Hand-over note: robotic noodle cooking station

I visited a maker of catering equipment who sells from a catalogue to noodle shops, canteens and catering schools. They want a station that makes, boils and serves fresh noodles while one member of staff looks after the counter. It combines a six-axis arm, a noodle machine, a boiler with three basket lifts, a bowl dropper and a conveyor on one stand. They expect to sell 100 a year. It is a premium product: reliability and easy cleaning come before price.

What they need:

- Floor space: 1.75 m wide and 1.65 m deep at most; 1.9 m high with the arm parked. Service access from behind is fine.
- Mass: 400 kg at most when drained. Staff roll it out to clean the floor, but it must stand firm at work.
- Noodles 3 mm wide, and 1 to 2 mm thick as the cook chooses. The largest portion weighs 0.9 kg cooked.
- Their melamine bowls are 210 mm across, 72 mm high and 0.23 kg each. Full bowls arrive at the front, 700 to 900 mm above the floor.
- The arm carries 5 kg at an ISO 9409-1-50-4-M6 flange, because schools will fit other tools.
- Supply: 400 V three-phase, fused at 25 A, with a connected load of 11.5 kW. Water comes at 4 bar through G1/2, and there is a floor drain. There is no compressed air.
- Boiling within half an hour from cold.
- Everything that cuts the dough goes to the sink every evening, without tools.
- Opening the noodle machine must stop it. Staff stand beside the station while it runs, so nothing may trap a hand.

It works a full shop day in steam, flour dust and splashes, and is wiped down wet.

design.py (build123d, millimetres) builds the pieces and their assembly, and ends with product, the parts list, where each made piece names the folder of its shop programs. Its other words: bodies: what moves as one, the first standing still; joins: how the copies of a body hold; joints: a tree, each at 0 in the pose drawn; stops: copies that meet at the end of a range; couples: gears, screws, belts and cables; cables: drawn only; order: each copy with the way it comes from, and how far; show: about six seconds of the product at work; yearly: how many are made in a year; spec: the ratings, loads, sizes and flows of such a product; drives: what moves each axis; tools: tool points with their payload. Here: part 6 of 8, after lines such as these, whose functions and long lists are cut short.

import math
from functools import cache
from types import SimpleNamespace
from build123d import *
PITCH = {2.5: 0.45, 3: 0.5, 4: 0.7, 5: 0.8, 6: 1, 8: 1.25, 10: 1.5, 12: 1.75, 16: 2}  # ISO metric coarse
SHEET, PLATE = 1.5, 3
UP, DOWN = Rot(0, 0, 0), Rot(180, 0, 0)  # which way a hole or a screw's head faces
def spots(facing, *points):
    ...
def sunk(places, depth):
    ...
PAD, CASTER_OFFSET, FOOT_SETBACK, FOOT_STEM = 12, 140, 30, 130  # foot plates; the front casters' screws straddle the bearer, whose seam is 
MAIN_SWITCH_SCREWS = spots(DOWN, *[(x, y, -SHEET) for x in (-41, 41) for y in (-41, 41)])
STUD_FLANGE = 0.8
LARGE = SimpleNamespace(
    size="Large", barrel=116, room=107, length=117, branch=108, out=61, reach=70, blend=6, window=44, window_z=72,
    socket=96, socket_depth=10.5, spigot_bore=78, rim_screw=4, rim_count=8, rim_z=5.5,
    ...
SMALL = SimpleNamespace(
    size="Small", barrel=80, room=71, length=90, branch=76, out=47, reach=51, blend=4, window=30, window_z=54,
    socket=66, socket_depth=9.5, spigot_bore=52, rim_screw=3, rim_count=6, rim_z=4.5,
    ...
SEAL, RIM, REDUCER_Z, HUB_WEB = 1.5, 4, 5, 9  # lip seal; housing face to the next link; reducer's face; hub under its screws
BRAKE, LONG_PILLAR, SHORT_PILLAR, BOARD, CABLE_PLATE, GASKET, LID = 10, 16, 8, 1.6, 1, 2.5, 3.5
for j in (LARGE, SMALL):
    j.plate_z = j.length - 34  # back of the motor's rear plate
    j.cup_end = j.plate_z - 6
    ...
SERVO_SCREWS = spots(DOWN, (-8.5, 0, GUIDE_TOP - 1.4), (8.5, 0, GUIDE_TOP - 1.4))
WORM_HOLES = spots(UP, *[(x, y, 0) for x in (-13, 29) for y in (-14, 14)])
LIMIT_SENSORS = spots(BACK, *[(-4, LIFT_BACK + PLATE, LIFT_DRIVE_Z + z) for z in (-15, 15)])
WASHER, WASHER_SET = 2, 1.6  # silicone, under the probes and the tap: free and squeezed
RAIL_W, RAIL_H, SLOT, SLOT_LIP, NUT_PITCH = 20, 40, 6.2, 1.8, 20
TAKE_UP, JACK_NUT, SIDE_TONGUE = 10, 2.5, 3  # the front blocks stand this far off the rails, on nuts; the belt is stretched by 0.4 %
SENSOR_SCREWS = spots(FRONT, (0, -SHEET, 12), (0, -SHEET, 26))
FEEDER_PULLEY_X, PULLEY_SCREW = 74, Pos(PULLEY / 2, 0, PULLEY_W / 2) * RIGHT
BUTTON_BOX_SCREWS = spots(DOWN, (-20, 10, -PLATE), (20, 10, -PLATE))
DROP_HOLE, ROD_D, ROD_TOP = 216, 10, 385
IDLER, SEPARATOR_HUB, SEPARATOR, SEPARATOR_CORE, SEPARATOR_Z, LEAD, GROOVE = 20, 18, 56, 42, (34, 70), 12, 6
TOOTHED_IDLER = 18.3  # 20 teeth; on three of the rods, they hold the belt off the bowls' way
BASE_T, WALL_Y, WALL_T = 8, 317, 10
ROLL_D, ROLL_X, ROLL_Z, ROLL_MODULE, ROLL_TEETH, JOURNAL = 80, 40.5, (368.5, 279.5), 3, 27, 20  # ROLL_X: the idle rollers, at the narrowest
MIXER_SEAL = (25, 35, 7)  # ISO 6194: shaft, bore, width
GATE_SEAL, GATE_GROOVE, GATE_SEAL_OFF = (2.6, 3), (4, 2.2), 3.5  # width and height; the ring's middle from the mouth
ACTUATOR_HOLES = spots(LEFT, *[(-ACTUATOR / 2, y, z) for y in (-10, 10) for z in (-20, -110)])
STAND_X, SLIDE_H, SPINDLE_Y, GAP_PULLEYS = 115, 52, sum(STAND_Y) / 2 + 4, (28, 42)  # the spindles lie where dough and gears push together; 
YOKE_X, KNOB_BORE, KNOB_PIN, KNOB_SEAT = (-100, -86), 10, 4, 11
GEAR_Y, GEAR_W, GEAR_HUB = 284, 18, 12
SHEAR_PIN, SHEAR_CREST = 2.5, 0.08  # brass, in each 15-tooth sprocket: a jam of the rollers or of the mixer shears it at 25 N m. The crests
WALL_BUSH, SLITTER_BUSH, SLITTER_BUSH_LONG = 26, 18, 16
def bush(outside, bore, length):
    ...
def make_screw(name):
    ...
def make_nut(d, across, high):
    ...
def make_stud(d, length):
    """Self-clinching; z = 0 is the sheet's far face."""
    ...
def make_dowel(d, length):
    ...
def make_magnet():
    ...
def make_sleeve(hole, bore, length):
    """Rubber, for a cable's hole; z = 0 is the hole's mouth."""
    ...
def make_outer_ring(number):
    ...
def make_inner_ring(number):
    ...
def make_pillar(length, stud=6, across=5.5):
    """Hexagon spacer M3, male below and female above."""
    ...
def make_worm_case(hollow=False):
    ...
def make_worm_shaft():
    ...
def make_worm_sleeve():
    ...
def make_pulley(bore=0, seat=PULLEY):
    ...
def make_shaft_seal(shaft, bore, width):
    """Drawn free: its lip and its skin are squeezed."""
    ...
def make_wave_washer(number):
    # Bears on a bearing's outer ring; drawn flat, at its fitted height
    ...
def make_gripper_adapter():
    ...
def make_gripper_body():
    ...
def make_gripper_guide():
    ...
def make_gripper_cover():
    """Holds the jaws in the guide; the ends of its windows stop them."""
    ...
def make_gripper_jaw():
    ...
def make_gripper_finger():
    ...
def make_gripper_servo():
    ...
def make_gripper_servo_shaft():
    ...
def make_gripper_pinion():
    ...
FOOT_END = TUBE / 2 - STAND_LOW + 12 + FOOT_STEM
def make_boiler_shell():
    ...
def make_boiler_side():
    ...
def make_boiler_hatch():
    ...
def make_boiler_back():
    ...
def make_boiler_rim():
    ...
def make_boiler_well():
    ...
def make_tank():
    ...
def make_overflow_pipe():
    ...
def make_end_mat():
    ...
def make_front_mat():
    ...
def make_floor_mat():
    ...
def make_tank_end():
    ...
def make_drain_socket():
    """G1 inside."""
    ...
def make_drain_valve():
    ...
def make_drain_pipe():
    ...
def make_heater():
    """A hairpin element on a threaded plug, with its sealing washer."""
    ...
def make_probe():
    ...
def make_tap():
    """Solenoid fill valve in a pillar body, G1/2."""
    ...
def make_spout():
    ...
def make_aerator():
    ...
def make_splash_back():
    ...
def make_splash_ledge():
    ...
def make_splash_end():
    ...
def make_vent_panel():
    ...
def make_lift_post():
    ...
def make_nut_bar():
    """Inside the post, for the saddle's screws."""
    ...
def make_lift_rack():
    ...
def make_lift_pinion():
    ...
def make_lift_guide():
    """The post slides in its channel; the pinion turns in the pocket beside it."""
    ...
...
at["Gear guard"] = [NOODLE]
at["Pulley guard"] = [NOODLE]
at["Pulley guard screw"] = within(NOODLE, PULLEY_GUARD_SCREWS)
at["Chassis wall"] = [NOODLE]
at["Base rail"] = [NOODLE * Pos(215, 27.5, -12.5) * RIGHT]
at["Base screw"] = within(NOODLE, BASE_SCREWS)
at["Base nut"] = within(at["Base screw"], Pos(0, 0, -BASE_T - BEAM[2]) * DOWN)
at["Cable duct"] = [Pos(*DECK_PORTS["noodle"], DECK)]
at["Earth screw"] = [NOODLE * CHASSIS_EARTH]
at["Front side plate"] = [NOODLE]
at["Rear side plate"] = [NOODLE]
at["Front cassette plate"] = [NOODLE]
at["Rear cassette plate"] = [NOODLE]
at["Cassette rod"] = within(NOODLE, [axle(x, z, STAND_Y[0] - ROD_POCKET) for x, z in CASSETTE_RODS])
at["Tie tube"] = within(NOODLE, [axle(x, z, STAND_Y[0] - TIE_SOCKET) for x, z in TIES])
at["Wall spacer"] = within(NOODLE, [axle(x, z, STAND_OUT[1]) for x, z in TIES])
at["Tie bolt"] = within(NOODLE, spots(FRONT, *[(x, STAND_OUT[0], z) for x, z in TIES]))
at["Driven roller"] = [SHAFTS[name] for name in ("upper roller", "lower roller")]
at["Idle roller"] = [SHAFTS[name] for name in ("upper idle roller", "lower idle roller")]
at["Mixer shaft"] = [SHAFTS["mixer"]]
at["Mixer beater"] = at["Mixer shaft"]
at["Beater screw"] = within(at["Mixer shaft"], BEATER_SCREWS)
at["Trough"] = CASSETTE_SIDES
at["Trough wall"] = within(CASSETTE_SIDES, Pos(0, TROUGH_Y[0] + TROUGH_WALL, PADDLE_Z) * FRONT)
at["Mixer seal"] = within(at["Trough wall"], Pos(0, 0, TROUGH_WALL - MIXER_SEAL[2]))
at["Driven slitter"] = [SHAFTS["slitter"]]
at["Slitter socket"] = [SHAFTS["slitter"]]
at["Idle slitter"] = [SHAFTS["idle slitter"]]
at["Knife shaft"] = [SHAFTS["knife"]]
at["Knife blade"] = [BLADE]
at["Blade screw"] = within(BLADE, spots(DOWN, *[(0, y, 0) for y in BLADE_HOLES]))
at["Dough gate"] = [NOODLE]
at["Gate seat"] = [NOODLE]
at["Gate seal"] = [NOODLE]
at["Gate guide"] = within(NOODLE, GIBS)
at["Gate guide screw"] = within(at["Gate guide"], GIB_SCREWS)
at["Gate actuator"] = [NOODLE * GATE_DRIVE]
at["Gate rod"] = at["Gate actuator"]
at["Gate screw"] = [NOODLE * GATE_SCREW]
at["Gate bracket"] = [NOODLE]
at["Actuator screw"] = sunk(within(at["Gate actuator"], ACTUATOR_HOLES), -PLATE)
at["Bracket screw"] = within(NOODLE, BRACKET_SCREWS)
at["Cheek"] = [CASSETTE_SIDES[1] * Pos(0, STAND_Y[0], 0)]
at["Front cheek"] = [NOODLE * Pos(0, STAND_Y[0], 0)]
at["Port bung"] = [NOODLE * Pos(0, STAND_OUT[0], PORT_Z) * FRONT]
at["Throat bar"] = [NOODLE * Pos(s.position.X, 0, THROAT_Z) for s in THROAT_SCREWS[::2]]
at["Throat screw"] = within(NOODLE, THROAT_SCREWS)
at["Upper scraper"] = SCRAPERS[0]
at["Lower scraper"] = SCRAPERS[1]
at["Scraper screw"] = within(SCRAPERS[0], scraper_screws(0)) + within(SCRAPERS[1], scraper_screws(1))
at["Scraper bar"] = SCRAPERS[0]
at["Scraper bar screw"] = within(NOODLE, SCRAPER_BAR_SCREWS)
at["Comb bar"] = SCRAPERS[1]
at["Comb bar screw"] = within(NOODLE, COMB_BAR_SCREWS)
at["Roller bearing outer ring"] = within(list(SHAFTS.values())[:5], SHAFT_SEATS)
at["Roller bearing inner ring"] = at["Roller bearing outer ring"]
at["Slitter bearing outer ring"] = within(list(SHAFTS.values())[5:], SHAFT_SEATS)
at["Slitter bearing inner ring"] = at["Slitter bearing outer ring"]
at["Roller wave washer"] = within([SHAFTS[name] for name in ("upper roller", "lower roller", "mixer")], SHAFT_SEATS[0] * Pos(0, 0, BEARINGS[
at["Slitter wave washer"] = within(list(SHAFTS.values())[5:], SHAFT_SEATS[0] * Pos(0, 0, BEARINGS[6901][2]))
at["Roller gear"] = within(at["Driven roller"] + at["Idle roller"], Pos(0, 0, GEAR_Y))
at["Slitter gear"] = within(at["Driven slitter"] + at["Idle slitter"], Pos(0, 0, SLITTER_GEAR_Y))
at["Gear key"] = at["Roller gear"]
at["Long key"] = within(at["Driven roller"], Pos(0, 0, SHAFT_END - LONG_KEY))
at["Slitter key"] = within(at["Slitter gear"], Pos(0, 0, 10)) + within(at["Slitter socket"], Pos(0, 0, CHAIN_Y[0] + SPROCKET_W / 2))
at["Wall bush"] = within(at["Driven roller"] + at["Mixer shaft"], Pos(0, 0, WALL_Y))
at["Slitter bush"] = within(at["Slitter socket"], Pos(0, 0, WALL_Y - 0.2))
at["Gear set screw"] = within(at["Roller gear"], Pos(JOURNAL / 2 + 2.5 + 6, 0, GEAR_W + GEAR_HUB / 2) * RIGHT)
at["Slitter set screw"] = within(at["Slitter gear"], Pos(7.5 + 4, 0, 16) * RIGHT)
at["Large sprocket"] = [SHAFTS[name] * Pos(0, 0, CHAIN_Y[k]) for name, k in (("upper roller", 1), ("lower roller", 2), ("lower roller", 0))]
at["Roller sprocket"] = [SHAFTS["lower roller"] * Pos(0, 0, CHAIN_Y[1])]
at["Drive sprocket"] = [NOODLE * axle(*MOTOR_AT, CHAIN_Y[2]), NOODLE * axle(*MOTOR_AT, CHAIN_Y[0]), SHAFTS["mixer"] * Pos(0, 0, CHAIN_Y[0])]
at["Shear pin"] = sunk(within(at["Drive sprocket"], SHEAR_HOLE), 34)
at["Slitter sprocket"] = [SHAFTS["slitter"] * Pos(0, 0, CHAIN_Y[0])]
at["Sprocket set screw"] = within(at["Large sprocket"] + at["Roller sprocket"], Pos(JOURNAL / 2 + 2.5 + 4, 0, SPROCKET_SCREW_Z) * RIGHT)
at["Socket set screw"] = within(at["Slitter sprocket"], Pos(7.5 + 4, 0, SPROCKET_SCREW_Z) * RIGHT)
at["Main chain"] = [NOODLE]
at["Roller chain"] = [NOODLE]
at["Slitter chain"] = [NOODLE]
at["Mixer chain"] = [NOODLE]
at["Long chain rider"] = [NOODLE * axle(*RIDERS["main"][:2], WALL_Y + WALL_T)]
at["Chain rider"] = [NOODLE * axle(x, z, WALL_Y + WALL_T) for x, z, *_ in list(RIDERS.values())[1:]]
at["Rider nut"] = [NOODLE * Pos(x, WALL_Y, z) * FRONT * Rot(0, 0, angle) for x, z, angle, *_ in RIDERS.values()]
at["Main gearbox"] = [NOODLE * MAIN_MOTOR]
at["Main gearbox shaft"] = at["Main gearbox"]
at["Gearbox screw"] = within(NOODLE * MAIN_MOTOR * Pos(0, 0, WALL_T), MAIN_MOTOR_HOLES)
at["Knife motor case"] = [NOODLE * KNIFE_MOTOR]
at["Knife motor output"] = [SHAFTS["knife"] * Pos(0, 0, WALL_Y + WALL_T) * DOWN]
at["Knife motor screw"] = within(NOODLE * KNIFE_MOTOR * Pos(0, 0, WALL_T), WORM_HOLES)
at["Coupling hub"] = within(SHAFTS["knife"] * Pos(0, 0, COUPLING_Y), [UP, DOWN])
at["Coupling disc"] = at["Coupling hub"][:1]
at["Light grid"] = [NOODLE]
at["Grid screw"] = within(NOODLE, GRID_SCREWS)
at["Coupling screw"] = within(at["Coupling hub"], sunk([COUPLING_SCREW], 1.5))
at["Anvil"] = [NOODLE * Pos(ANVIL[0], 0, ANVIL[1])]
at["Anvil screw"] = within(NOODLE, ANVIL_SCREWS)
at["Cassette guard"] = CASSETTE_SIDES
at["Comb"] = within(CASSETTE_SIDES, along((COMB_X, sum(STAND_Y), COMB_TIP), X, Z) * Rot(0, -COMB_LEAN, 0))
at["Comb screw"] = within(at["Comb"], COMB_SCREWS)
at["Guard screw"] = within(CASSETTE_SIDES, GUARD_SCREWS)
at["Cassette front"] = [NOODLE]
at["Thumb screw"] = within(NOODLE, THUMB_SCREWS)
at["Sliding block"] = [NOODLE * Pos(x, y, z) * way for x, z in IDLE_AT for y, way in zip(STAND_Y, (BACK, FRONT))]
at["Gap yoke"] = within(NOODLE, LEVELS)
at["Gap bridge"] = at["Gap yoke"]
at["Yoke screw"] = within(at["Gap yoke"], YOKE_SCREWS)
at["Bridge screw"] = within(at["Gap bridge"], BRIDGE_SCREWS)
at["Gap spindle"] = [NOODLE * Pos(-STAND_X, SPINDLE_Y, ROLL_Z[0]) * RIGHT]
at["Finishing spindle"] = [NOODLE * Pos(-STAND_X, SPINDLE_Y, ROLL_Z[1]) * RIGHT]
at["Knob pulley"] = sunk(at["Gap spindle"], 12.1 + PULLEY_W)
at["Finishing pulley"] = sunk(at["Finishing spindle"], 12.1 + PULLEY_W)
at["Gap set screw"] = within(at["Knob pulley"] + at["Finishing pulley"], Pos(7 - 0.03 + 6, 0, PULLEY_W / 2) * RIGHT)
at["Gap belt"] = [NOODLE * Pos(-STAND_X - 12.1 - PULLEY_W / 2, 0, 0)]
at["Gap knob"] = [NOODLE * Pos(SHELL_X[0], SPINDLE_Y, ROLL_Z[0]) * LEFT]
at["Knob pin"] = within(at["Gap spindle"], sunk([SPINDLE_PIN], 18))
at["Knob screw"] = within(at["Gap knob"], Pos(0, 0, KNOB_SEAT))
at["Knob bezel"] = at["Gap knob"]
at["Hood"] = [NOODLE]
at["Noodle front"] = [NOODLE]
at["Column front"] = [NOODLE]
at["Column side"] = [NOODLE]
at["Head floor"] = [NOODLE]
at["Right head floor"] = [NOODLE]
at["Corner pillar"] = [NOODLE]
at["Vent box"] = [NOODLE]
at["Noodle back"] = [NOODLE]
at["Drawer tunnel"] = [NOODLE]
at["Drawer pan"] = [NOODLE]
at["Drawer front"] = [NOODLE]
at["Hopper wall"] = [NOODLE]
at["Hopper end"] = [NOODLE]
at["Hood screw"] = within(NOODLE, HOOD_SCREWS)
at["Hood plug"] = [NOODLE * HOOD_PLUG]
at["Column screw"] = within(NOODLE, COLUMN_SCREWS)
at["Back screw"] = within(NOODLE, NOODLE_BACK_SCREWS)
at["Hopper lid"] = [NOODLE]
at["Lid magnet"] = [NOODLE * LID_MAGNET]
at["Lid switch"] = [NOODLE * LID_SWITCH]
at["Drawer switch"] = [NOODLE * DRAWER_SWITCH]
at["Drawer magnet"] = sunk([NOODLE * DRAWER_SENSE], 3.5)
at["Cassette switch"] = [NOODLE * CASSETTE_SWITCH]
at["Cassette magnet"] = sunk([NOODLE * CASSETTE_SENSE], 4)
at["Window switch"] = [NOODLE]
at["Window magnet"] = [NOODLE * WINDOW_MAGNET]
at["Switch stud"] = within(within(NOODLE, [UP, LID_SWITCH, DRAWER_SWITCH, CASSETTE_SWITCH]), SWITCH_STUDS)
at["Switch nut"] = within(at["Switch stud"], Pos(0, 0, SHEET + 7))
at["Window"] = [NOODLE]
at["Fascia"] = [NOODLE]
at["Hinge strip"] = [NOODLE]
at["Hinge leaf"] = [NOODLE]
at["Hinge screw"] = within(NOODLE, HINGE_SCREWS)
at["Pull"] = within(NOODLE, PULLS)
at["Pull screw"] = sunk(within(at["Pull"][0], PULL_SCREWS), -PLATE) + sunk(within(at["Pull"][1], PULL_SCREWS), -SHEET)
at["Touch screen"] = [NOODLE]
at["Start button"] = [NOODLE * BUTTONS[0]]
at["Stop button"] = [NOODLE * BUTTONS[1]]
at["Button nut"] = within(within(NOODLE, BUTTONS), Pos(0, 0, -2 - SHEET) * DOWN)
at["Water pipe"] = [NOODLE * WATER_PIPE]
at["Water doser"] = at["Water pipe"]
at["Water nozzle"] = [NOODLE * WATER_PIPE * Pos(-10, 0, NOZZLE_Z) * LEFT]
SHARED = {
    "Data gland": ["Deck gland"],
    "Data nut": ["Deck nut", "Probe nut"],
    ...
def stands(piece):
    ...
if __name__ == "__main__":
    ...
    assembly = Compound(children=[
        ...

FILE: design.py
        *placed(make_gripper_adapter(), at["Gripper adapter"]),  # Gripper adapter
        *placed(make_screw("ISO4762 M6x20"), at["Adapter screw"]),  # Adapter screw
        *placed(make_gripper_body(), at["Gripper body"]),  # Gripper body
        *placed(make_screw("ISO4762 M4x14"), stands("Gripper screw")),  # Gripper screw
        *placed(make_sleeve(6, 4, 5), at["Gripper sleeve"]),  # Gripper sleeve
        *placed(make_gripper_guide(), at["Gripper guide"]),  # Gripper guide
        *placed(make_gripper_cover(), at["Gripper cover"]),  # Gripper cover
        *placed(make_screw("ISO4762 M2.5x20"), at["Guide screw"]),  # Guide screw
        *placed(make_gripper_servo(), at["Gripper servo"]),  # Gripper servo
        *placed(make_gripper_servo_shaft(), at["Gripper servo shaft"]),  # Gripper servo shaft
        *placed(make_screw("ISO4762 M2.5x6"), at["Servo screw"]),  # Servo screw
        *placed(make_gripper_pinion(), at["Gripper pinion"]),  # Gripper pinion
        *placed(make_screw("ISO4026 M2.5x3"), at["Gripper set screw"]),  # Gripper set screw
        *placed(make_gripper_jaw(), at["Gripper jaw"]),  # Gripper jaw
        *placed(make_gripper_finger(), at["Gripper finger"]),  # Gripper finger
        *placed(make_screw("ISO4762 M3x10"), at["Finger screw"]),  # Finger screw
        *placed(make_boiler_shell(), at["Boiler shell"]),  # Boiler shell
        *placed(make_boiler_side(), at["Boiler side"]),  # Boiler side
        *placed(make_boiler_hatch(), at["Boiler hatch"]),  # Boiler hatch
        *placed(make_boiler_back(), at["Boiler back"]),  # Boiler back
        *placed(make_boiler_rim(), at["Boiler rim"]),  # Boiler rim
        *placed(make_boiler_well(), at["Boiler well"]),  # Boiler well
        *placed(make_tank(), at["Tank"]),  # Tank
        *placed(make_splash_back(), at["Splash back"]),  # Splash back
        *placed(make_splash_ledge(), at["Splash ledge"]),  # Splash ledge
        *placed(make_tank_end(), at["Tank end"]),  # Tank end
        *placed(make_splash_end(), at["Splash end"]),  # Splash end
        *placed(make_vent_panel(), at["Vent panel"]),  # Vent panel
        *placed(make_screw("TAPPING 4.2x9.5"), stands("Boiler screw")),  # Boiler screw
        *placed(make_drain_socket(), at["Drain socket"]),  # Drain socket
        *placed(make_drain_valve(), at["Drain valve"]),  # Drain valve
        *placed(make_drain_pipe(), at["Drain pipe"]),  # Drain pipe
        *placed(make_overflow_pipe(), at["Overflow pipe"]),  # Overflow pipe
        *placed(make_end_mat(), at["End mat"]),  # End mat
        *placed(make_front_mat(), at["Front mat"]),  # Front mat
        *placed(make_floor_mat(), at["Floor mat"]),  # Floor mat
        *placed(make_heater(), at["Heater"]),  # Heater
        *placed(make_nut(20, 30, 10), at["Heater nut"]),  # Heater nut
        *placed(make_probe(), at["Probe"]),  # Probe
        *placed(bush(20, 12, WASHER), at["Probe washer"]),  # Probe washer
        *placed(make_tap(), at["Tap"]),  # Tap
        *placed(bush(32, 21, WASHER), at["Tap washer"]),  # Tap washer
        *placed(make_nut(20.96, 27, 6), at["Tap nut"]),  # Tap nut
        *placed(make_spout(), at["Spout"]),  # Spout
        *placed(make_aerator(), at["Aerator"]),  # Aerator
        *placed(make_lift_post(), at["Lift post"]),  # Lift post
        *placed(make_lift_rack(), at["Lift rack"]),  # Lift rack
        *placed(make_lift_guide(), at["Lift guide"]),  # Lift guide
        *placed(make_post_bush(), at["Post bush"]),  # Post bush
        *placed(make_lift_motor_plate(), at["Lift motor plate"]),  # Lift motor plate
        *placed(make_worm_case(), at["Lift motor case"]),  # Lift motor case
        *placed(make_worm_shaft(), at["Lift motor output"]),  # Lift motor output
        *placed(make_lift_pinion(), at["Lift pinion"]),  # Lift pinion
        *placed(make_screw("ISO4026 M4x6"), stands("Pinion set screw")),  # Pinion set screw
        *placed(make_screw("ISO10642 M4x10"), at["Lift motor screw"]),  # Lift motor screw
        *placed(make_screw("ISO7380 M5x12"), stands("Lift front screw")),  # Lift front screw
        *placed(make_limit_sensor(), at["Limit sensor"]),  # Limit sensor
        *placed(make_nut(8, 13, 4), at["Sensor nut"]),  # Sensor nut
        *placed(make_hanger_saddle(), at["Hanger saddle"]),  # Hanger saddle
        *placed(make_nut_bar(), at["Nut bar"]),  # Nut bar
        *placed(make_hanger_arm(), at["Hanger arm"]),  # Hanger arm
        *placed(make_hanger_ring(), at["Hanger ring"]),  # Hanger ring
        *placed(make_post_cap(), at["Post cap"]),  # Post cap
        *placed(make_basket_wall(), at["Basket wall"]),  # Basket wall
        *placed(make_basket_foot(), at["Basket foot"]),  # Basket foot
        *placed(make_basket_floor(), at["Basket floor"]),  # Basket floor
        *placed(make_basket_rim(), at["Basket rim"]),  # Basket rim
        *placed(make_basket_key(), at["Basket key"]),  # Basket key
        *placed(make_cranked_stay(), at["Cranked stay"]),  # Cranked stay
        *placed(make_handle_stay(), at["Handle stay"]),  # Handle stay
        *placed(make_basket_handle(), at["Basket handle"]),  # Basket handle
        *placed(make_conveyor_rail(), at["Conveyor rail"]),  # Conveyor rail
        *placed(make_idler_block(), at["Idler block"]),  # Idler block
        *placed(make_drive_block(), at["Drive block"]),  # Drive block
        *placed(make_slot_nut(), at["Slot nut"]),  # Slot nut
        *placed(make_screw("ISO10642 M4x8"), at["Tongue screw"]),  # Tongue screw
        *placed(make_conveyor_bed(), at["Conveyor bed"]),  # Conveyor bed
        *placed(make_idler_roller(), at["Idler roller"]),  # Idler roller
        *placed(make_idler_axle(), at["Idler axle"]),  # Idler axle
        *placed(make_screw("ISO4762 M5x40"), at["Tension screw"]),  # Tension screw
        *placed(make_drive_roller(), at["Drive roller"]),  # Drive roller
        *placed(make_outer_ring(6901), stands("Belt bearing outer ring")),  # Belt bearing outer ring
        *placed(make_inner_ring(6901), stands("Belt bearing inner ring")),  # Belt bearing inner ring
        *placed(make_worm_case(True), at["Conveyor motor case"]),  # Conveyor motor case
        *placed(make_worm_sleeve(), at["Conveyor motor output"]),  # Conveyor motor output
        *placed(make_screw("ISO4762 M4x25"), stands("Conveyor motor screw")),  # Conveyor motor screw
        *placed(make_conveyor_belt(), at["Conveyor belt"]),  # Conveyor belt
        *placed(make_sensor_clip(), at["Sensor clip"]),  # Sensor clip
        *placed(make_sensor_hood(), at["Sensor hood"]),  # Sensor hood
        *placed(make_screw("ISO7380 M4x6"), stands("Clip screw")),  # Clip screw
        *placed(make_bowl_sensor(), at["Bowl sensor"]),  # Bowl sensor
        *placed(make_screw("ISO7380 M3x8"), stands("Sensor screw")),  # Sensor screw
        *placed(make_button_shelf(), at["Button shelf"]),  # Button shelf
        *placed(make_button_box(), at["Button box"]),  # Button box
        *placed(make_mushroom(), at["Order button"]),  # Order button
        *placed(make_bowl(), at["Bowl"]),  # Bowl
        *placed(make_bowl(), at["Scrap bowl"]),  # Scrap bowl
        *placed(make_feeder_rail(), at["Feeder rail"]),  # Feeder rail
        *placed(make_feeder_leg(), at["Feeder leg"]),  # Feeder leg
        *placed(make_feeder_spacer(), at["Feeder spacer"]),  # Feeder spacer
        *placed(make_feeder_block(), at["Feeder block"]),  # Feeder block
        *placed(make_take_up_block(), at["Take-up block"]),  # Take-up block
        *placed(make_feeder_bed(), at["Feeder bed"]),  # Feeder bed
        *placed(make_feeder_roller(), at["Feeder roller"]),  # Feeder roller
        *placed(make_screw("ISO4762 M5x70"), at["Nose screw"]),  # Nose screw
        *placed(make_nut(5, 8, JACK_NUT), at["Jack nut"]),  # Jack nut
        *placed(make_screw("ISO4762 M5x16"), stands("Leg screw")),  # Leg screw
        *placed(make_screw("ISO7380 M5x50"), at["Feeder front screw"]),  # Feeder front screw
        *placed(make_screw("ISO4762 M5x65"), at["Feeder rear screw"]),  # Feeder rear screw
        *placed(make_feeder_belt(), at["Feeder belt"]),  # Feeder belt
        *placed(make_feeder_motor_bracket(), at["Feeder motor bracket"]),  # Feeder motor bracket
        *placed(make_worm_case(), stands("Belt motor case")),  # Belt motor case
        *placed(make_worm_shaft(), stands("Belt motor output")),  # Belt motor output
        *placed(make_pulley(), at["Motor pulley"]),  # Motor pulley
        *placed(make_screw("ISO4026 M4x10"), at["Pulley set screw"]),  # Pulley set screw
        *placed(make_feeder_drive_belt(), at["Feeder drive belt"]),  # Feeder drive belt

        *placed(make_belt_guard(), at["Belt guard"]),  # Belt guard
        *placed(make_jog_knob(), at["Jog knob"]),  # Jog knob
        *placed(make_dropper_pan(), at["Dropper pan"]),  # Dropper pan
        *placed(make_dropper_cover(), at["Dropper cover"]),  # Dropper cover
        *placed(make_dropper_bracket(), at["Dropper bracket"]),  # Dropper bracket
        *placed(make_keeper_plate(), at["Keeper plate"]),  # Keeper plate
        *placed(make_guide_rod(), at["Guide rod"]),  # Guide rod
        *placed(make_separator_axle(), at["Separator axle"]),  # Separator axle
        *placed(make_separator(), at["Separator"]),  # Separator
        *placed(make_belt_idler(), at["Belt idler"]),  # Belt idler
        *placed(make_idler_pin(), at["Idler pin"]),  # Idler pin
        *placed(bush(TOOTHED_IDLER, ROD_D + 0.2, LONG_PILLAR - 0.5), at["Toothed idler"]),  # Toothed idler
        *placed(make_pulley(SEPARATOR_HUB), at["Separator pulley"]),  # Separator pulley
        *placed(make_screw("ISO4026 M4x8"), stands("Separator screw")),  # Separator screw
        *placed(make_dropper_belt(), at["Dropper belt"]),  # Dropper belt
        *placed(make_pillar(LONG_PILLAR, 4), at["Keeper pillar"]),  # Keeper pillar
        *placed(make_screw("ISO7380 M4x8"), stands("Cover screw")),  # Cover screw
        *placed(make_nut(5, 8, 4.7), at["Dropper nut"]),  # Dropper nut
        *placed(make_corner_bar(), at["Corner bar"]),  # Corner bar
        *placed(make_sleeve(12, 5, 6), at["Cable sleeve"]),  # Cable sleeve
        *placed(make_left_beam(), at["Left beam"]),  # Left beam
        *placed(make_backing_beam(), at["Backing beam"]),  # Backing beam
        *placed(make_right_beam(), at["Right beam"]),  # Right beam
        *placed(make_noodle_base(), at["Noodle base"]),  # Noodle base
        *placed(make_gear_guard(), at["Gear guard"]),  # Gear guard
        *placed(make_pulley_guard(), at["Pulley guard"]),  # Pulley guard
        *placed(make_chassis_wall(), at["Chassis wall"]),  # Chassis wall
        *placed(make_base_rail(), at["Base rail"]),  # Base rail
        *placed(make_screw("ISO10642 M8x22"), at["Base screw"]),  # Base screw
        *placed(make_nut(8, 13, 6.8), at["Base nut"]),  # Base nut
        *placed(make_cable_duct(), at["Cable duct"]),  # Cable duct
        *placed(make_front_side_plate(), at["Front side plate"]),  # Front side plate
        *placed(make_rear_side_plate(), at["Rear side plate"]),  # Rear side plate
        *placed(make_front_cassette_plate(), at["Front cassette plate"]),  # Front cassette plate
        *placed(make_rear_cassette_plate(), at["Rear cassette plate"]),  # Rear cassette plate
        *placed(make_cassette_rod(), at["Cassette rod"]),  # Cassette rod
        *placed(make_tie_tube(), at["Tie tube"]),  # Tie tube
        *placed(make_wall_spacer(), at["Wall spacer"]),  # Wall spacer
        *placed(make_screw("ISO4762 M8x200"), at["Tie bolt"]),  # Tie bolt
        *placed(make_driven_roller(), at["Driven roller"]),  # Driven roller
        *placed(make_idle_roller(), at["Idle roller"]),  # Idle roller
        *placed(make_mixer_shaft(), at["Mixer shaft"]),  # Mixer shaft
        *placed(make_mixer_beater(), at["Mixer beater"]),  # Mixer beater
        *placed(make_trough(), at["Trough"]),  # Trough
        *placed(make_trough_wall(), at["Trough wall"]),  # Trough wall
        *placed(make_shaft_seal(*MIXER_SEAL), at["Mixer seal"]),  # Mixer seal
        *placed(make_driven_slitter(), at["Driven slitter"]),  # Driven slitter
        *placed(make_slitter_socket(), at["Slitter socket"]),  # Slitter socket
        *placed(make_idle_slitter(), at["Idle slitter"]),  # Idle slitter
        *placed(make_knife_shaft(), at["Knife shaft"]),  # Knife shaft
        *placed(make_knife_blade(), at["Knife blade"]),  # Knife blade
        *placed(make_screw("ISO7380 M3x6"), stands("Blade screw")),  # Blade screw
        *placed(make_dough_gate(), at["Dough gate"]),  # Dough gate
        *placed(make_gate_seat(), at["Gate seat"]),  # Gate seat
        *placed(mouth_ring(*GATE_SEAL), at["Gate seal"]),  # Gate seal
        *placed(make_gate_guide(), at["Gate guide"]),  # Gate guide
        *placed(make_gate_actuator(), at["Gate actuator"]),  # Gate actuator
        *placed(make_gate_rod(), at["Gate rod"]),  # Gate rod
        *placed(make_gate_bracket(), at["Gate bracket"]),  # Gate bracket
        *placed(make_cheek(), at["Cheek"]),  # Cheek
        *placed(make_front_cheek(), at["Front cheek"]),  # Front cheek
        *placed(make_port_bung(), at["Port bung"]),  # Port bung
        *placed(make_throat_bar(), at["Throat bar"]),  # Throat bar
        *placed(make_screw("ISO10642 M5x35"), at["Throat screw"]),  # Throat screw
        *placed(make_upper_scraper(), at["Upper scraper"]),  # Upper scraper
        *placed(make_lower_scraper(), at["Lower scraper"]),  # Lower scraper
        *placed(make_scraper_bar(), at["Scraper bar"]),  # Scraper bar
        *placed(make_comb_bar(), at["Comb bar"]),  # Comb bar
        *placed(make_outer_ring(6004), at["Roller bearing outer ring"]),  # Roller bearing outer ring
        *placed(make_inner_ring(6004), at["Roller bearing inner ring"]),  # Roller bearing inner ring
        *placed(make_wave_washer(6004), at["Roller wave washer"]),  # Roller wave washer
        *placed(make_wave_washer(6901), at["Slitter wave washer"]),  # Slitter wave washer
        *placed(make_roller_gear(), at["Roller gear"]),  # Roller gear
        *placed(make_slitter_gear(), at["Slitter gear"]),  # Slitter gear
        *placed(make_key(GEAR_END - GEAR_Y), at["Gear key"]),  # Gear key
        *placed(make_key(LONG_KEY), at["Long key"]),  # Long key
        *placed(make_slitter_key(), at["Slitter key"]),  # Slitter key
        *placed(bush(WALL_BUSH, JOURNAL + 0.04, WALL_T), at["Wall bush"]),  # Wall bush
        *placed(bush(SLITTER_BUSH, 12.04, SLITTER_BUSH_LONG), at["Slitter bush"]),  # Slitter bush
        *placed(make_screw("ISO4026 M5x6"), at["Gear set screw"]),  # Gear set screw
        *placed(make_sprocket(27, JOURNAL), at["Large sprocket"]),  # Large sprocket
        *placed(make_sprocket(18, JOURNAL), at["Roller sprocket"]),  # Roller sprocket
        *placed(make_sprocket(15, JOURNAL, True), at["Drive sprocket"]),  # Drive sprocket
        *placed(make_dowel(SHEAR_PIN + SHEAR_CREST, 34), at["Shear pin"]),  # Shear pin
        *placed(make_sprocket(10, 12), at["Slitter sprocket"]),  # Slitter sprocket
        *placed(make_screw("ISO4026 M4x4"), stands("Sprocket set screw")),  # Sprocket set screw
        *placed(make_chain("Main chain"), at["Main chain"]),  # Main chain
        *placed(make_chain("Roller chain"), at["Roller chain"]),  # Roller chain
        *placed(make_chain("Slitter chain"), at["Slitter chain"]),  # Slitter chain
        *placed(make_chain("Mixer chain"), at["Mixer chain"]),  # Mixer chain
        *placed(make_chain_rider(55), at["Long chain rider"]),  # Long chain rider
        *placed(make_chain_rider(35), at["Chain rider"]),  # Chain rider
        *placed(make_t_nut(), at["Rider nut"]),  # Rider nut
        *placed(make_main_gearbox(), at["Main gearbox"]),  # Main gearbox
        *placed(make_main_gearbox_shaft(), at["Main gearbox shaft"]),  # Main gearbox shaft
        *placed(make_screw("ISO10642 M8x18"), at["Gearbox screw"]),  # Gearbox screw
        *placed(make_screw("ISO10642 M4x16"), at["Knife motor screw"]),  # Knife motor screw
        *placed(make_coupling_hub(), at["Coupling hub"]),  # Coupling hub
        *placed(make_coupling_disc(), at["Coupling disc"]),  # Coupling disc
        *placed(make_light_grid(), at["Light grid"]),  # Light grid
        *placed(make_anvil(), at["Anvil"]),  # Anvil
        *placed(make_screw("ISO10642 M5x25"), stands("Anvil screw")),  # Anvil screw
        *placed(make_cassette_guard(), at["Cassette guard"]),  # Cassette guard
        *placed(make_comb(), at["Comb"]),  # Comb
        *placed(make_cassette_front(), at["Cassette front"]),  # Cassette front
        *placed(make_thumb_screw(), at["Thumb screw"]),  # Thumb screw
        *placed(make_sliding_block(), at["Sliding block"]),  # Sliding block
        *placed(make_gap_yoke(), at["Gap yoke"]),  # Gap yoke
        *placed(make_gap_bridge(), at["Gap bridge"]),  # Gap bridge
        *placed(make_screw("ISO4762 M6x25"), stands("Yoke screw")),  # Yoke screw
        *placed(make_gap_spindle(), at["Gap spindle"]),  # Gap spindle
        *placed(make_finishing_spindle(), at["Finishing spindle"]),  # Finishing spindle
        *placed(make_pulley(14, GAP_PULLEYS[0]), at["Knob pulley"]),  # Knob pulley
        *placed(make_pulley(14, GAP_PULLEYS[1]), at["Finishing pulley"]),  # Finishing pulley
        *placed(make_gap_belt(), at["Gap belt"]),  # Gap belt
        *placed(make_gap_knob(), at["Gap knob"]),  # Gap knob
        *placed(make_dowel(KNOB_PIN, 18), at["Knob pin"]),  # Knob pin
        *placed(make_screw("ISO4762 M5x50"), at["Knob screw"]),  # Knob screw
        *placed(make_knob_bezel(), at["Knob bezel"]),  # Knob bezel
        *placed(make_hood(), at["Hood"]),  # Hood
        *placed(make_noodle_front(), at["Noodle front"]),  # Noodle front
        *placed(make_column_front(), at["Column front"]),  # Column front
        *placed(make_column_side(), at["Column side"]),  # Column side
        *placed(make_head_floor(), at["Head floor"]),  # Head floor
        *placed(make_right_head_floor(), at["Right head floor"]),  # Right head floor
        *placed(make_corner_pillar(), at["Corner pillar"]),  # Corner pillar
        *placed(make_vent_box(), at["Vent box"]),  # Vent box
        *placed(make_noodle_back(), at["Noodle back"]),  # Noodle back
        *placed(make_drawer_tunnel(), at["Drawer tunnel"]),  # Drawer tunnel
        *placed(make_drawer_pan(), at["Drawer pan"]),  # Drawer pan
        *placed(make_drawer_front(), at["Drawer front"]),  # Drawer front
        *placed(make_hopper_wall(), at["Hopper wall"]),  # Hopper wall
        *placed(make_hopper_end(), at["Hopper end"]),  # Hopper end
        *placed(make_hood_plug(), at["Hood plug"]),  # Hood plug
        *placed(make_hopper_lid(), at["Hopper lid"]),  # Hopper lid
        *placed(make_window_switch(), stands("Window switch")),  # Window switch
        *placed(make_magnet(), stands("Window magnet")),  # Window magnet
        *placed(make_stud(3, 12), at["Switch stud"]),  # Switch stud
        *placed(make_nut(3, 5.5, 2.4), at["Switch nut"]),  # Switch nut
        *placed(make_window(), at["Window"]),  # Window
        *placed(make_fascia(), at["Fascia"]),  # Fascia
        *placed(make_hinge_strip(), at["Hinge strip"]),  # Hinge strip
        *placed(make_hinge_leaf(), at["Hinge leaf"]),  # Hinge leaf
        *placed(make_pull(), at["Pull"]),  # Pull
        *placed(make_touch_screen(), at["Touch screen"]),  # Touch screen
        *placed(make_push_button(), at["Start button"]),  # Start button
        *placed(make_mushroom(38), at["Stop button"]),  # Stop button
        *placed(make_nut(22, 27, 5), at["Button nut"]),  # Button nut
        *placed(make_water_pipe(), at["Water pipe"]),  # Water pipe
        *placed(make_water_doser(), at["Water doser"]),  # Water doser
        *placed(make_water_nozzle(), at["Water nozzle"]),  # Water nozzle
    ])


# ---------------------------------------------------------------- the product

STAINLESS, ALUMINIUM, PROFILE, ACETAL, STEEL, SHELL_STEEL = "stainless steel 304", "aluminium 6061-T6", "aluminium 6063-T6", "acetal (POM)", "mild steel S235", "steel DC01"
WHITE, ORANGE = "#e9eaec paint", "#f8702a paint"
SPRING_STRIP = "stainless spring steel 301"


def made(name, material, finish=None, **more):
    return {"folder": name.lower().replace(" ", "_").replace("-", "_"), "material": material, "finish": finish or ("aluminium" if material == ALUMINIUM else "stainless steel"), **more}


def bought(name, grams=None, finish=None, **more):
    return {"bought": name, **({"grams": grams, "finish": finish} if grams else {}), **more}


def point(place, x=0, y=0, z=0):
    return [round(v, 4) for v in (place * Pos(x, y, z)).position]


def way(place, x=0, y=0, z=1):
    return [round(v, 6) for v in (place * Pos(x, y, z)).position - place.position]


def thread(male, d, z0, z1, pitch=None, place=UP):
    return {"male": male, "d": d, "pitch": pitch or PITCH[d], "from": point(place, z=z0), "to": point(place, z=z1)}


def tapped(places, d, depth):
    return [thread(False, d, 0, -depth, place=place) for place in places]


def pillar_threads(length, stud):
    return [thread(True, 3, 0, -stud), thread(False, 3, length, length - 6.5)]


def copies_of(use):
    piece = next((piece for piece, uses in SHARED.items() if use in uses), use)
    uses = [piece, *SHARED.get(piece, ())]
    before = sum(len(at[other]) for other in uses[:uses.index(use)])
    return [f"{piece}-{before + k + 1}" for k in range(len(at[use]))]


def every(*uses):
    return [copy for use in uses for copy in copies_of(use)]


def share(k, count, *pieces):
    """Of pieces that are spread evenly over count like units, the copies of unit k."""
    return [copy for piece in pieces for n in [len(at[piece]) // count] for copy in every(piece)[k * n:(k + 1) * n]]


def of_joint(k, *parts):
    return share(k % 3, 3, *[f"{'Large' if k < 3 else 'Small'} {part}" for part in parts])


def place_of(copy):
    piece, _, number = copy.rpartition("-")
    return stands(piece)[int(number) - 1]


def rim_screws(k):
    """The rings of radial screws: at the six hubs, then at both collars and the forearm's end."""
    size, ring, count = [("Large", 0, 5), ("Large", 1, 5), ("Large", 2, 5), ("Small", 0, 4), ("Small", 1, 4), ("Small", 2, 4), ("Large", 3, 5), ("Large", 4, 5), ("Small", 3, 4)][k]
    return share(ring, count, f"{size} rim screw")


def rings(bearing, *numbers):
    return [f"{bearing} {ring} ring-{k}" for k in numbers for ring in ("outer", "inner")]


PIECES = {
    "Front rail": made("Front rail", STAINLESS),
    "Side rail": made("Side rail", STAINLESS),
    "Low side rail": made("Low side rail", STAINLESS),
    "Stand post": made("Stand post", STAINLESS),
    "Bearer": made("Bearer", STAINLESS),
    "Cabinet post": made("Cabinet post", STAINLESS),
    "Mullion": made("Mullion", STAINLESS),
    "Cabinet rail": made("Cabinet rail", STAINLESS),
    "Deck rail": made("Deck rail", STAINLESS),
    "Joist": made("Joist", STAINLESS),
    "Conveyor post": made("Conveyor post", STAINLESS),
    "Grommet": bought("multi-hole sealing grommet 32, for 10 cables", 8, "black rubber", material="rubber EPDM"),
    "Boiler grommet": bought("multi-hole sealing grommet 44, for 17 cables", 14, "black rubber", material="rubber EPDM"),
    "Side grommet": bought("multi-hole sealing grommet 32, for 8 cables", 8, "black rubber", material="rubber EPDM"),
    "Outrigger": made("Outrigger", STAINLESS),
    "Tube cap": made("Tube cap", STAINLESS),
    "Front skirt": made("Front skirt", STAINLESS),
    "Short skirt": made("Short skirt", STAINLESS),
    "Long skirt": made("Long skirt", STAINLESS),
    "Cabinet left front": made("Cabinet left front", STAINLESS),
    "Cabinet mid front": made("Cabinet mid front", STAINLESS),
    "Cabinet low front": made("Cabinet low front", STAINLESS),
    "Cabinet right front": made("Cabinet right front", STAINLESS),
    "Cabinet left side": made("Cabinet left side", STAINLESS),
    "Cabinet right side": made("Cabinet right side", STAINLESS),
    "Supply gland": bought("cable gland M20 x 1.5 with strain relief, for 12 mm", 14, "black plastic", threads=[thread(True, 20, 0, -8, 1.5)]),
    "Supply nut": bought("gland lock nut M20 x 1.5", 3, "black plastic", threads=[thread(False, 20, 6, 0, 1.5)]),
    "Data gland": bought("cable gland M12 x 1.5 with strain relief, for 5 mm", 5, "black plastic", threads=[thread(True, 12, 0, -8, 1.5)]),
    "Data nut": bought("ISO4035 M12x1.5"),
    "Earth stud": bought("weld-on earth stud M5 x 12, flange 12", 2, "stainless steel", material=STAINLESS, threads=[thread(True, 5, STUD_FLANGE, 12)]),
    "Earth nut": bought("all-metal flange lock nut DIN 6927 M5", 2, "stainless steel", material=STAINLESS, threads=[thread(False, 5, 6.2, 0)]),
    "Cabinet door": made("Cabinet door", STAINLESS),
    "Door gasket": bought("self-adhesive EPDM foam strip 20 x 2.5, 3.6 m", 37, "black rubber", material="rubber EPDM"),
    "Door hood": made("Door hood", STAINLESS),
    "Hinge pin": bought("weld-on lift-off hinge 60 x 10, pin half", 26, "stainless steel", material=STAINLESS),
    "Hinge socket": bought("weld-on lift-off hinge 60 x 10, socket half with brass liner", 16, "stainless steel", material=STAINLESS),
    "Latch case": bought("weld-on quarter-turn latch, sealed, 8 mm square key, grip 42", 90, "stainless steel", material=STAINLESS),
    "Latch cam": bought("weld-on quarter-turn latch, sealed, 8 mm square key, grip 42", 70, "stainless steel", material=STAINLESS),
    "Deck": made("Deck", STAINLESS),
    "Foot plate": made("Foot plate", STAINLESS),
    "Levelling foot": bought("levelling foot M16 x 130, 60 pad", 310, "stainless steel", threads=[thread(True, 16, FOOT_END, FOOT_END - FOOT_STEM + 3)]),
    "Foot nut": bought("ISO4035 M16", material=STAINLESS),
    "Caster": bought("heavy-duty low-profile swivel caster 250 kg with wheel brake, polyamide wheel 65 x 42 on ball bearings, double ball race, plate 100 x 80, 88 high", 1100, "zinc steel"),
    "Electrical shelf": made("Electrical shelf", STAINLESS),
    "Back plate": made("Back plate", STAINLESS),
    "DIN rail": bought("DIN rail EN 60715 35 x 7.5", 300, "zinc steel"),
    "Shelf screw": bought("ISO7380 M4x10", material=STAINLESS),
    "Cover nut": bought("ISO4032 M4", material=STAINLESS),
    "Main breaker": bought("panel main switch with 30 mA earth-leakage trip and padlock handle, IP65, 4 poles 400 V 25 A", 620, "#d8182a plastic", threads=tapped(sunk(MAIN_SWITCH_SCREWS, SHEET), 4, 8)),
    "Safety relay": bought("two-channel safety relay 24 V, three contacts", 320, "light grey plastic"),
    "Contactor": bought("contactor 400 V 25 A, coil 24 V", 370, "light grey plastic"),
    "Motor breaker": bought("circuit breaker, 1 pole 24 V DC C16", 120, "light grey plastic"),
    "Inverter": bought("frequency inverter 400 V 0.75 kW with fan and safe torque off", 900, "light grey plastic"),
    "Power supply": bought("power supply 24 V 20 A", 1300, "light grey plastic"),
    "Motor driver": bought("eight-channel DC motor driver 24 V 5 A", 260, "light grey plastic"),
    "PLC": bought("PLC 24 V, 24 inputs, 16 outputs, Ethernet, with an input module for Pt100 and level electrodes", 670, "light grey plastic"),
    "Heater breaker": bought("circuit breaker, 3 poles 400 V B16", 360, "light grey plastic"),
    "Drive breaker": bought("circuit breaker, 3 poles 400 V C10", 360, "light grey plastic"),
    "Control breaker": bought("circuit breaker, 1 pole 230 V C6", 120, "light grey plastic"),
    "Earth block": bought("earth terminal block, 10 ways", 110, "light grey plastic"),
    "Arm controller": bought("arm controller with supply 48 V 25 A", 2500, "dark grey paint"),
    "Arm plate": made("Arm plate", STAINLESS),
    "Arm foot": made("Arm foot", "steel C45", WHITE),
    "Foot bolt": bought("ISO4762 M8x20 with thread lock", material=STAINLESS),
    "Large housing": made("Large housing", "aluminium A356", WHITE),
    "Large hub": made("Large hub", "steel C45", WHITE),
    "Large centre tube": made("Large centre tube", ALUMINIUM),
    "Large motor cup": made("Large motor cup", ALUMINIUM),
    "Large rear plate": made("Large rear plate", "steel C45", "steel"),
    "Large motor shaft": made("Large motor shaft", "alloy steel 42CrMo4", "steel"),
    "Large reducer case": bought("strain wave reducer size 25, 100:1, with crossed-roller bearing", 620, "steel"),
    "Large reducer output": bought("strain wave reducer size 25, 100:1, with crossed-roller bearing", 520, "steel", threads=tapped(sunk(LARGE.hub_holes, HUB_WEB), LARGE.hub_screw, LARGE.web - REDUCER_Z)),
    "Large wave generator": bought("strain wave reducer size 25, 100:1, with crossed-roller bearing", 130, "steel"),
    "Large stator": bought("frameless servo motor 48 V 500 W", 560, "copper"),
    "Large rotor": bought("frameless servo motor 48 V 500 W", 170, "blackened steel"),
    "Large bearing outer ring": bought("BEARING 6805"),
    "Large bearing inner ring": bought("BEARING 6805"),
    "Large wave washer": bought("nested wave spring washer for a 37 mm seat, two turns, free height 2.5, 160 N at 1", 2, "steel"),
    "Large brake body": bought("spring-applied brake 24 V 1.6 N m", 200, "blackened steel"),
    "Large brake disc": bought("spring-applied brake 24 V 1.6 N m", 20, "steel"),
    "Large motor encoder": bought("reflective optical encoder disc 37 mm, on an aluminium hub", 10, "aluminium"),
    "Large output encoder": bought("magnetic absolute encoder ring 30 mm on a clamping hub", 8, "black plastic"),
    "Large drive board": made("Large drive board", "FR4", "green plastic"),
    "Large cable plate": made("Large cable plate", "aluminium 5052-H32", "aluminium"),
    "Large lid": made("Large lid", ALUMINIUM, WHITE),
    "Large lid gasket": made("Large lid gasket", "silicone", "#e2553c plastic"),
    "Large lip seal": bought("NBR face seal ring 114 mm", 9, "light grey plastic", material="rubber NBR"),
    "Large shaft seal": bought("NBR shaft seal 24 x 32 x 4", 2, "black rubber", material="rubber NBR"),
    "Large long pillar": bought("hexagon spacer M3 x 16, stud 12, 5 across flats", 2.5, "brass", threads=pillar_threads(LONG_PILLAR, 12)),
    "Large short pillar": bought("hexagon spacer M3 x 8", 2, "brass", threads=pillar_threads(SHORT_PILLAR, 6)),
    "Large reducer screw": bought("ISO4762 M4x40"),
    "Large hub screw": bought("ISO4762 M5x16"),
    "Large brake screw": bought("ISO4762 M3x16"),
    "Large lid screw": bought("ISO10642 M3x8", material=STAINLESS),
    "Large rim screw": bought("ISO10642 M4x12", material=STAINLESS),
    "Small housing": made("Small housing", "aluminium A356", WHITE),
    "Small hub": made("Small hub", ALUMINIUM, WHITE),
    "Small centre tube": made("Small centre tube", ALUMINIUM),
    "Small motor cup": made("Small motor cup", ALUMINIUM),
    "Small rear plate": made("Small rear plate", ALUMINIUM),
    "Small motor shaft": made("Small motor shaft", "alloy steel 42CrMo4", "steel"),
    "Small reducer case": bought("strain wave reducer size 14, 100:1, with crossed-roller bearing", 170, "steel"),
    "Small reducer output": bought("strain wave reducer size 14, 100:1, with crossed-roller bearing", 130, "steel", threads=tapped(sunk(SMALL.hub_holes, HUB_WEB), SMALL.hub_screw, SMALL.web - REDUCER_Z)),
    "Small wave generator": bought("strain wave reducer size 14, 100:1, with crossed-roller bearing", 30, "steel"),
    "Small stator": bought("frameless servo motor 48 V 150 W", 120, "copper"),
    "Small rotor": bought("frameless servo motor 48 V 150 W", 25, "blackened steel"),
    "Small bearing outer ring": bought("BEARING 6803"),
    "Small bearing inner ring": bought("BEARING 6803"),
    "Small wave washer": bought("wave spring washer for a 26 mm seat, free height 2.5, 45 N at 1", 0.5, "steel"),
    "Small brake body": bought("spring-applied brake 24 V 0.5 N m", 80, "blackened steel"),
    "Small brake disc": bought("spring-applied brake 24 V 0.5 N m", 14, "steel"),
    "Small motor encoder": bought("reflective optical encoder disc 29 mm, on an aluminium hub", 7, "aluminium"),
    "Small output encoder": bought("magnetic absolute encoder ring 26 mm on a clamping hub", 6, "black plastic"),
    "Small drive board": made("Small drive board", "FR4", "green plastic"),
    "Small cable plate": made("Small cable plate", "aluminium 5052-H32", "aluminium"),
    "Small lid": made("Small lid", ALUMINIUM, WHITE),
    "Small lid gasket": made("Small lid gasket", "silicone", "#e2553c plastic"),
    "Small lip seal": bought("NBR face seal ring 78 mm", 4, "light grey plastic", material="rubber NBR"),
    "Small shaft seal": bought("NBR shaft seal 16 x 22 x 3", 1, "black rubber", material="rubber NBR"),
    "Small reducer screw": bought("ISO4762 M3x30"),
    "Small hub screw": bought("ISO4762 M4x14"),
    "Small brake screw": bought("ISO4762 M2.5x16"),
    "Small rim screw": bought("ISO10642 M3x10", material=STAINLESS),
    "Lead sleeve": bought("rubber cable sleeve 4.5 x 3.3 x 8", 0.2, "black rubber", material="rubber EPDM"),
    "Arm collar": made("Arm collar", ALUMINIUM, "#8d96a3 paint"),
    "Upper arm tube": made("Upper arm tube", ALUMINIUM, WHITE),
    "Forearm": made("Forearm", "aluminium A356", WHITE),
    "Tool flange": made("Tool flange", ALUMINIUM),
    "Tool plug": bought("M8 socket with angled plug, 8 pins", 15, "#1c2f55 plastic", threads=[thread(True, 8, 0, -8)]),
    "Tool lamp": bought("LED indicator 4 mm, 24 V, blue", 0.5, "#6fb4ff plastic"),
    "Teach button": bought("sealed push button 6 mm, 24 V", 1.5, "stainless steel"),
    "Tool converter": bought("potted tool module: converter 48 V to 24 V 40 W, CAN inputs and outputs", 20, "black plastic"),
    "Flange dowel": bought("ISO2338 6x12", material=STAINLESS),
    "Gripper adapter": made("Gripper adapter", ALUMINIUM),
    "Adapter screw": bought("ISO4762 M6x20", material=STAINLESS),
    "Gripper body": made("Gripper body", ALUMINIUM, "#4b4d55 paint"),
    "Gripper screw": bought("ISO4762 M4x14", material=STAINLESS),
    "Gripper sleeve": bought("rubber cable sleeve 6 x 4 x 5", 0.2, "black rubber", material="rubber EPDM"),
    "Gripper guide": made("Gripper guide", ALUMINIUM, "black paint"),
    "Gripper cover": made("Gripper cover", STAINLESS),
    "Guide screw": bought("ISO4762 M2.5x20", material=STAINLESS),
    "Gripper servo": bought("servo gear motor 22 mm 24 V 25 W, 64:1, with spring-applied brake, encoder and driver", 140, "steel", threads=tapped(spots(DOWN, *[(s.position.X, 0, 0) for s in SERVO_SCREWS]), 2.5, 6)),
    "Gripper servo shaft": bought("servo gear motor 22 mm 24 V 25 W, 64:1, with spring-applied brake, encoder and driver", 3, "steel"),
    "Servo screw": bought("ISO4762 M2.5x6", material=STAINLESS),
    "Gripper pinion": made("Gripper pinion", "brass C360", "brass"),
    "Gripper set screw": bought("ISO4026 M2.5x3", material=STAINLESS),
    "Gripper jaw": made("Gripper jaw", "stainless steel 420"),
    "Gripper finger": made("Gripper finger", ALUMINIUM),
    "Finger screw": bought("ISO4762 M3x10", material=STAINLESS),
    "Boiler shell": made("Boiler shell", STAINLESS),
    "Boiler side": made("Boiler side", STAINLESS),
    "Boiler hatch": made("Boiler hatch", STAINLESS),
    "Boiler back": made("Boiler back", STAINLESS),
    "Boiler rim": made("Boiler rim", STAINLESS),
    "Boiler well": made("Boiler well", STAINLESS),
    "Tank": made("Tank", STAINLESS),
    "Splash back": made("Splash back", STAINLESS),
    "Splash ledge": made("Splash ledge", STAINLESS),
    "Tank end": made("Tank end", STAINLESS),
    "Splash end": made("Splash end", STAINLESS),
    "Vent panel": made("Vent panel", STAINLESS),
    "Boiler screw": bought("TAPPING 4.2x9.5", material=STAINLESS),
    "Drain socket": made("Drain socket", STAINLESS, threads=[thread(False, 33.25, -24, -10, 2.309)]),
    "Drain valve": bought("motorised ball valve G1, 24 V", 650, "stainless steel", threads=[thread(True, 33.25, -12, -24, 2.309), thread(False, 33.25, -90, -72, 2.309)]),
    "Drain pipe": bought("stainless barrel nipple G1 x 400", 990, "stainless steel", threads=[thread(True, 33.25, 0, -16, 2.309)]),
    "Overflow pipe": made("Overflow pipe", STAINLESS),
    "End mat": bought("foil-faced insulating felt 6 mm, for 250 C", 110, "aluminium", material="felt"),
    "Front mat": bought("foil-faced insulating felt 6 mm, for 250 C", 110, "aluminium", material="felt"),
    "Floor mat": bought("foil-faced insulating felt 6 mm, for 250 C", 190, "aluminium", material="felt"),
    "Heater": bought("tubular immersion heater 400 V 3 kW with thermostat and thermal fuse", 420, "stainless steel", threads=[thread(True, 20, 0, -22, 1.5)]),
    "Heater nut": bought("ISO4035 M20x1.5"),
    "Probe": bought("tank probe M12 x 1.5, Pt100 and level electrode", 40, "stainless steel", threads=[thread(True, 12, 0, -22, 1.5)]),
    "Probe washer": bought("silicone sealing washer 12 x 20 x 2, for drinking water", 1, "white plastic", material="silicone"),
    "Tap": bought("pillar solenoid valve G1/2, 24 V", 190, "stainless steel", threads=[thread(True, 20.96, 0, -34, 1.814)]),
    "Tap washer": bought("silicone sealing washer 21 x 32 x 2, for drinking water", 1, "white plastic", material="silicone"),
    "Tap nut": bought("back nut G1/2", 15, "brass", threads=[thread(False, 20.96, 6, 0, 1.814)]),
    "Spout": made("Spout", STAINLESS),
    "Aerator": bought("spout aerator for 14 mm tube", 18, "stainless steel"),
    "Lift post": made("Lift post", STAINLESS),
    "Lift rack": made("Lift rack", STAINLESS),
    "Lift guide": made("Lift guide", ACETAL, "white plastic"),
    "Post bush": made("Post bush", ACETAL, "white plastic"),
    "Lift motor plate": made("Lift motor plate", STAINLESS, threads=[thread(False, 8, 0, -PLATE, 1, place) for place in LIMIT_SENSORS]),
    "Lift motor case": bought("self-locking worm gear motor 24 V 20 W, 40 rpm, with encoder", 330, "zinc steel", threads=tapped(WORM_HOLES, 4, 9)),
    "Lift motor output": bought("self-locking worm gear motor 24 V 20 W, 40 rpm, with encoder", 30, "steel"),
    "Lift pinion": made("Lift pinion", "brass C360", "brass"),
    "Pinion set screw": bought("ISO4026 M4x6", material=STAINLESS),
    "Lift motor screw": bought("ISO10642 M4x10", material=STAINLESS),
    "Lift front screw": bought("ISO7380 M5x12", material=STAINLESS),
    "Limit sensor": bought("inductive proximity sensor M8, 24 V", 12, "brass", threads=[thread(True, 8, 20, 0.5 - PLATE, 1)]),
    "Sensor nut": bought("ISO4035 M8x1", material=STAINLESS),
    "Hanger saddle": made("Hanger saddle", STAINLESS),
    "Nut bar": made("Nut bar", STAINLESS),
    "Hanger arm": made("Hanger arm", STAINLESS),
    "Hanger ring": made("Hanger ring", STAINLESS),
    "Post cap": made("Post cap", "PA12", "#23262e plastic"),
    "Basket wall": made("Basket wall", STAINLESS),
    "Basket foot": made("Basket foot", STAINLESS),
    "Basket floor": made("Basket floor", STAINLESS),
    "Basket rim": made("Basket rim", STAINLESS),
    "Basket key": made("Basket key", STAINLESS),
    "Cranked stay": made("Cranked stay", STAINLESS, flexible=True),
    "Handle stay": made("Handle stay", STAINLESS, flexible=True),
    "Basket handle": made("Basket handle", "beech", "beech"),
    "Conveyor rail": made("Conveyor rail", PROFILE, "aluminium"),
    "Idler block": made("Idler block", ALUMINIUM),
    "Drive block": made("Drive block", ALUMINIUM),
    "Slot nut": bought("slot nut strip, slot 6, 2 x M4", 8, "zinc steel", threads=tapped(spots(UP, (-NUT_PITCH / 2, 0, -0.6), (NUT_PITCH / 2, 0, -0.6)), 4, 4.8)),
    "Tongue screw": bought("ISO10642 M4x8", material=STAINLESS),
    "Conveyor bed": made("Conveyor bed", STAINLESS),
    "Idler roller": made("Idler roller", ALUMINIUM),
    "Idler axle": made("Idler axle", STAINLESS),
    "Tension screw": bought("ISO4762 M5x40", material=STAINLESS),
    "Drive roller": made("Drive roller", STAINLESS),
    "Belt bearing outer ring": bought("BEARING 6901", material="stainless steel 440C"),  # S6901-2RS, with food grease: six go into the sink with the cassette
    "Belt bearing inner ring": bought("BEARING 6901", material="stainless steel 440C"),
    "Conveyor motor case": bought("hollow-shaft worm gear motor 24 V 30 W, 80 rpm", 330, "zinc steel", threads=tapped(WORM_HOLES, 4, 9)),
    "Conveyor motor output": bought("hollow-shaft worm gear motor 24 V 30 W, 80 rpm", 30, "steel"),
    "Conveyor motor screw": bought("ISO4762 M4x25", material=STAINLESS),
    "Conveyor belt": bought("endless food-grade PU belt 260 x 2958", 1400, "#0f35b5 plastic", material="TPU"),
    "Sensor clip": made("Sensor clip", STAINLESS),
    "Sensor hood": made("Sensor hood", STAINLESS),
    "Clip screw": bought("ISO7380 M4x6", material=STAINLESS),
    "Bowl sensor": bought("photoelectric sensor 24 V", 20, "black plastic", threads=tapped(sunk(SENSOR_SCREWS, SHEET), 3, 8)),
    "Sensor screw": bought("ISO7380 M3x8", material=STAINLESS),
    "Button shelf": made("Button shelf", STAINLESS),
    "Button box": bought("button box with green mushroom switch 22 mm, 24 V", 130, "#f7b016 plastic", threads=tapped(sunk(BUTTON_BOX_SCREWS, PLATE), 4, 9)),
    "Order button": bought("button box with green mushroom switch 22 mm, 24 V", 45, "#12a14b plastic"),
    "Bowl": bought("melamine noodle bowl 210", 230, "#d81e12 plastic", material="melamine", prop=True),
    "Scrap bowl": bought("melamine noodle bowl 210", 230, "#f4480f plastic", material="melamine", prop=True),
    "Feeder rail": made("Feeder rail", PROFILE, "aluminium"),
    "Feeder leg": made("Feeder leg", PROFILE, "aluminium"),
    "Feeder spacer": made("Feeder spacer", ALUMINIUM),
    "Feeder block": made("Feeder block", ALUMINIUM),
    "Take-up block": made("Take-up block", ALUMINIUM),

    "Feeder bed": made("Feeder bed", STAINLESS),
    "Feeder roller": made("Feeder roller", STAINLESS),
    "Nose screw": bought("ISO4762 M5x70", material=STAINLESS),
    "Jack nut": bought("ISO4035 M5", material=STAINLESS),
    "Leg screw": bought("ISO4762 M5x16", material=STAINLESS),
    "Feeder front screw": bought("ISO7380 M5x50", material=STAINLESS),
    "Feeder rear screw": bought("ISO4762 M5x65", material=STAINLESS),
    "Feeder belt": bought("endless food-grade PU belt 96 x 946", 170, "#2f6b4a plastic", material="TPU"),
    "Feeder motor bracket": made("Feeder motor bracket", STAINLESS),
    "Belt motor case": bought("worm gear motor 24 V 20 W, 50 rpm, with absolute encoder on its output", 330, "zinc steel", threads=tapped(WORM_HOLES, 4, 9)),
    "Belt motor output": bought("worm gear motor 24 V 20 W, 50 rpm, with absolute encoder on its output", 30, "steel"),
    "Motor pulley": bought("toothed pulley HTD 3M, 32 teeth, D bore 8", 22, "aluminium", threads=tapped([PULLEY_SCREW], 4, 12)),
    "Pulley set screw": bought("ISO4026 M4x10", material=STAINLESS),
    "Feeder drive belt": bought("toothed belt HTD 489-3M-9", 12, "black rubber", material="rubber"),
    "Belt guard": made("Belt guard", STAINLESS),
    "Jog knob": made("Jog knob", "PA12", "#4fc0dc plastic"),
    "Dropper pan": made("Dropper pan", STAINLESS),
    "Dropper cover": made("Dropper cover", STAINLESS),
    "Dropper bracket": made("Dropper bracket", STAINLESS),
    "Keeper plate": made("Keeper plate", STAINLESS),
    "Guide rod": made("Guide rod", STAINLESS),
    "Separator axle": made("Separator axle", STAINLESS),
    "Separator": made("Separator", ACETAL, "white plastic"),
    "Belt idler": made("Belt idler", ACETAL, "white plastic"),
    "Idler pin": made("Idler pin", STAINLESS),
    "Toothed idler": bought("toothed idler pulley HTD 3M, 20 teeth, plain bore 10", 4, "white plastic", material=ACETAL),
    "Separator pulley": bought("toothed pulley HTD 3M, 32 teeth, bore 18", 16, "aluminium", threads=tapped([PULLEY_SCREW], 4, 6)),
    "Separator screw": bought("ISO4026 M4x8", material=STAINLESS),
    "Dropper belt": bought("toothed belt HTD 945-3M-9", 23, "black rubber", material="rubber"),
    "Keeper pillar": bought("hexagon spacer M3 x 16, stud 4", 3, "brass", threads=pillar_threads(LONG_PILLAR, 4)),
    "Cover screw": bought("ISO7380 M4x8", material=STAINLESS),
    "Dropper nut": bought("ISO4032 M5", material=STAINLESS),
    "Corner bar": made("Corner bar", STAINLESS),
    "Cable sleeve": bought("rubber cable sleeve 12 x 5 x 6", 1, "black rubber", material="rubber EPDM"),
    "Left beam": made("Left beam", STAINLESS),
    "Backing beam": made("Backing beam", STAINLESS),
    "Right beam": made("Right beam", STAINLESS),
    "Noodle base": made("Noodle base", STEEL, "#6f7072 paint"),
    "Gear guard": made("Gear guard", SHELL_STEEL, ORANGE),
    "Pulley guard": made("Pulley guard", STAINLESS),
    "Chassis wall": made("Chassis wall", STEEL, ORANGE),
    "Base rail": made("Base rail", STEEL, "black paint"),
    "Base screw": bought("ISO10642 M8x22", material=STAINLESS),
    "Base nut": bought("ISO4032 M8", material=STAINLESS),
    "Cable duct": made("Cable duct", STAINLESS),
    "Front side plate": made("Front side plate", ALUMINIUM),
    "Rear side plate": made("Rear side plate", ALUMINIUM),
    "Front cassette plate": made("Front cassette plate", ALUMINIUM),
    "Rear cassette plate": made("Rear cassette plate", ALUMINIUM),
    "Cassette rod": made("Cassette rod", STAINLESS),
    "Tie tube": made("Tie tube", STAINLESS),
    "Wall spacer": made("Wall spacer", STEEL, ORANGE),
    "Tie bolt": bought("ISO4762 M8x200", material=STAINLESS),
    "Driven roller": made("Driven roller", STAINLESS),
    "Idle roller": made("Idle roller", STAINLESS),
    "Mixer shaft": made("Mixer shaft", STAINLESS),
    "Mixer beater": made("Mixer beater", STAINLESS),
    "Trough": made("Trough", STAINLESS),
    "Trough wall": made("Trough wall", STAINLESS),
    "Mixer seal": bought("food-grade shaft seal 25 x 35 x 7, stainless spring", 6, "#6b3f2a plastic", material="rubber FKM"),
    "Driven slitter": made("Driven slitter", STAINLESS),
    "Slitter socket": made("Slitter socket", STAINLESS),
    "Idle slitter": made("Idle slitter", STAINLESS),
    "Knife shaft": made("Knife shaft", STAINLESS),
    "Knife blade": made("Knife blade", "stainless steel 420"),
    "Blade screw": bought("ISO7380 M3x6", material=STAINLESS),
    "Dough gate": made("Dough gate", STAINLESS),
    "Gate seat": made("Gate seat", STAINLESS),
    "Gate seal": bought("food-grade hollow silicone O-ring 110 x 3", 2, "#d8dde2 plastic", material="silicone"),
    "Gate guide": made("Gate guide", ACETAL, "white plastic"),
    "Gate actuator": bought("linear actuator 24 V 20 W, 200 N, stroke 50, with end switches", 420, "aluminium", threads=tapped(ACTUATOR_HOLES, 4, 9)),
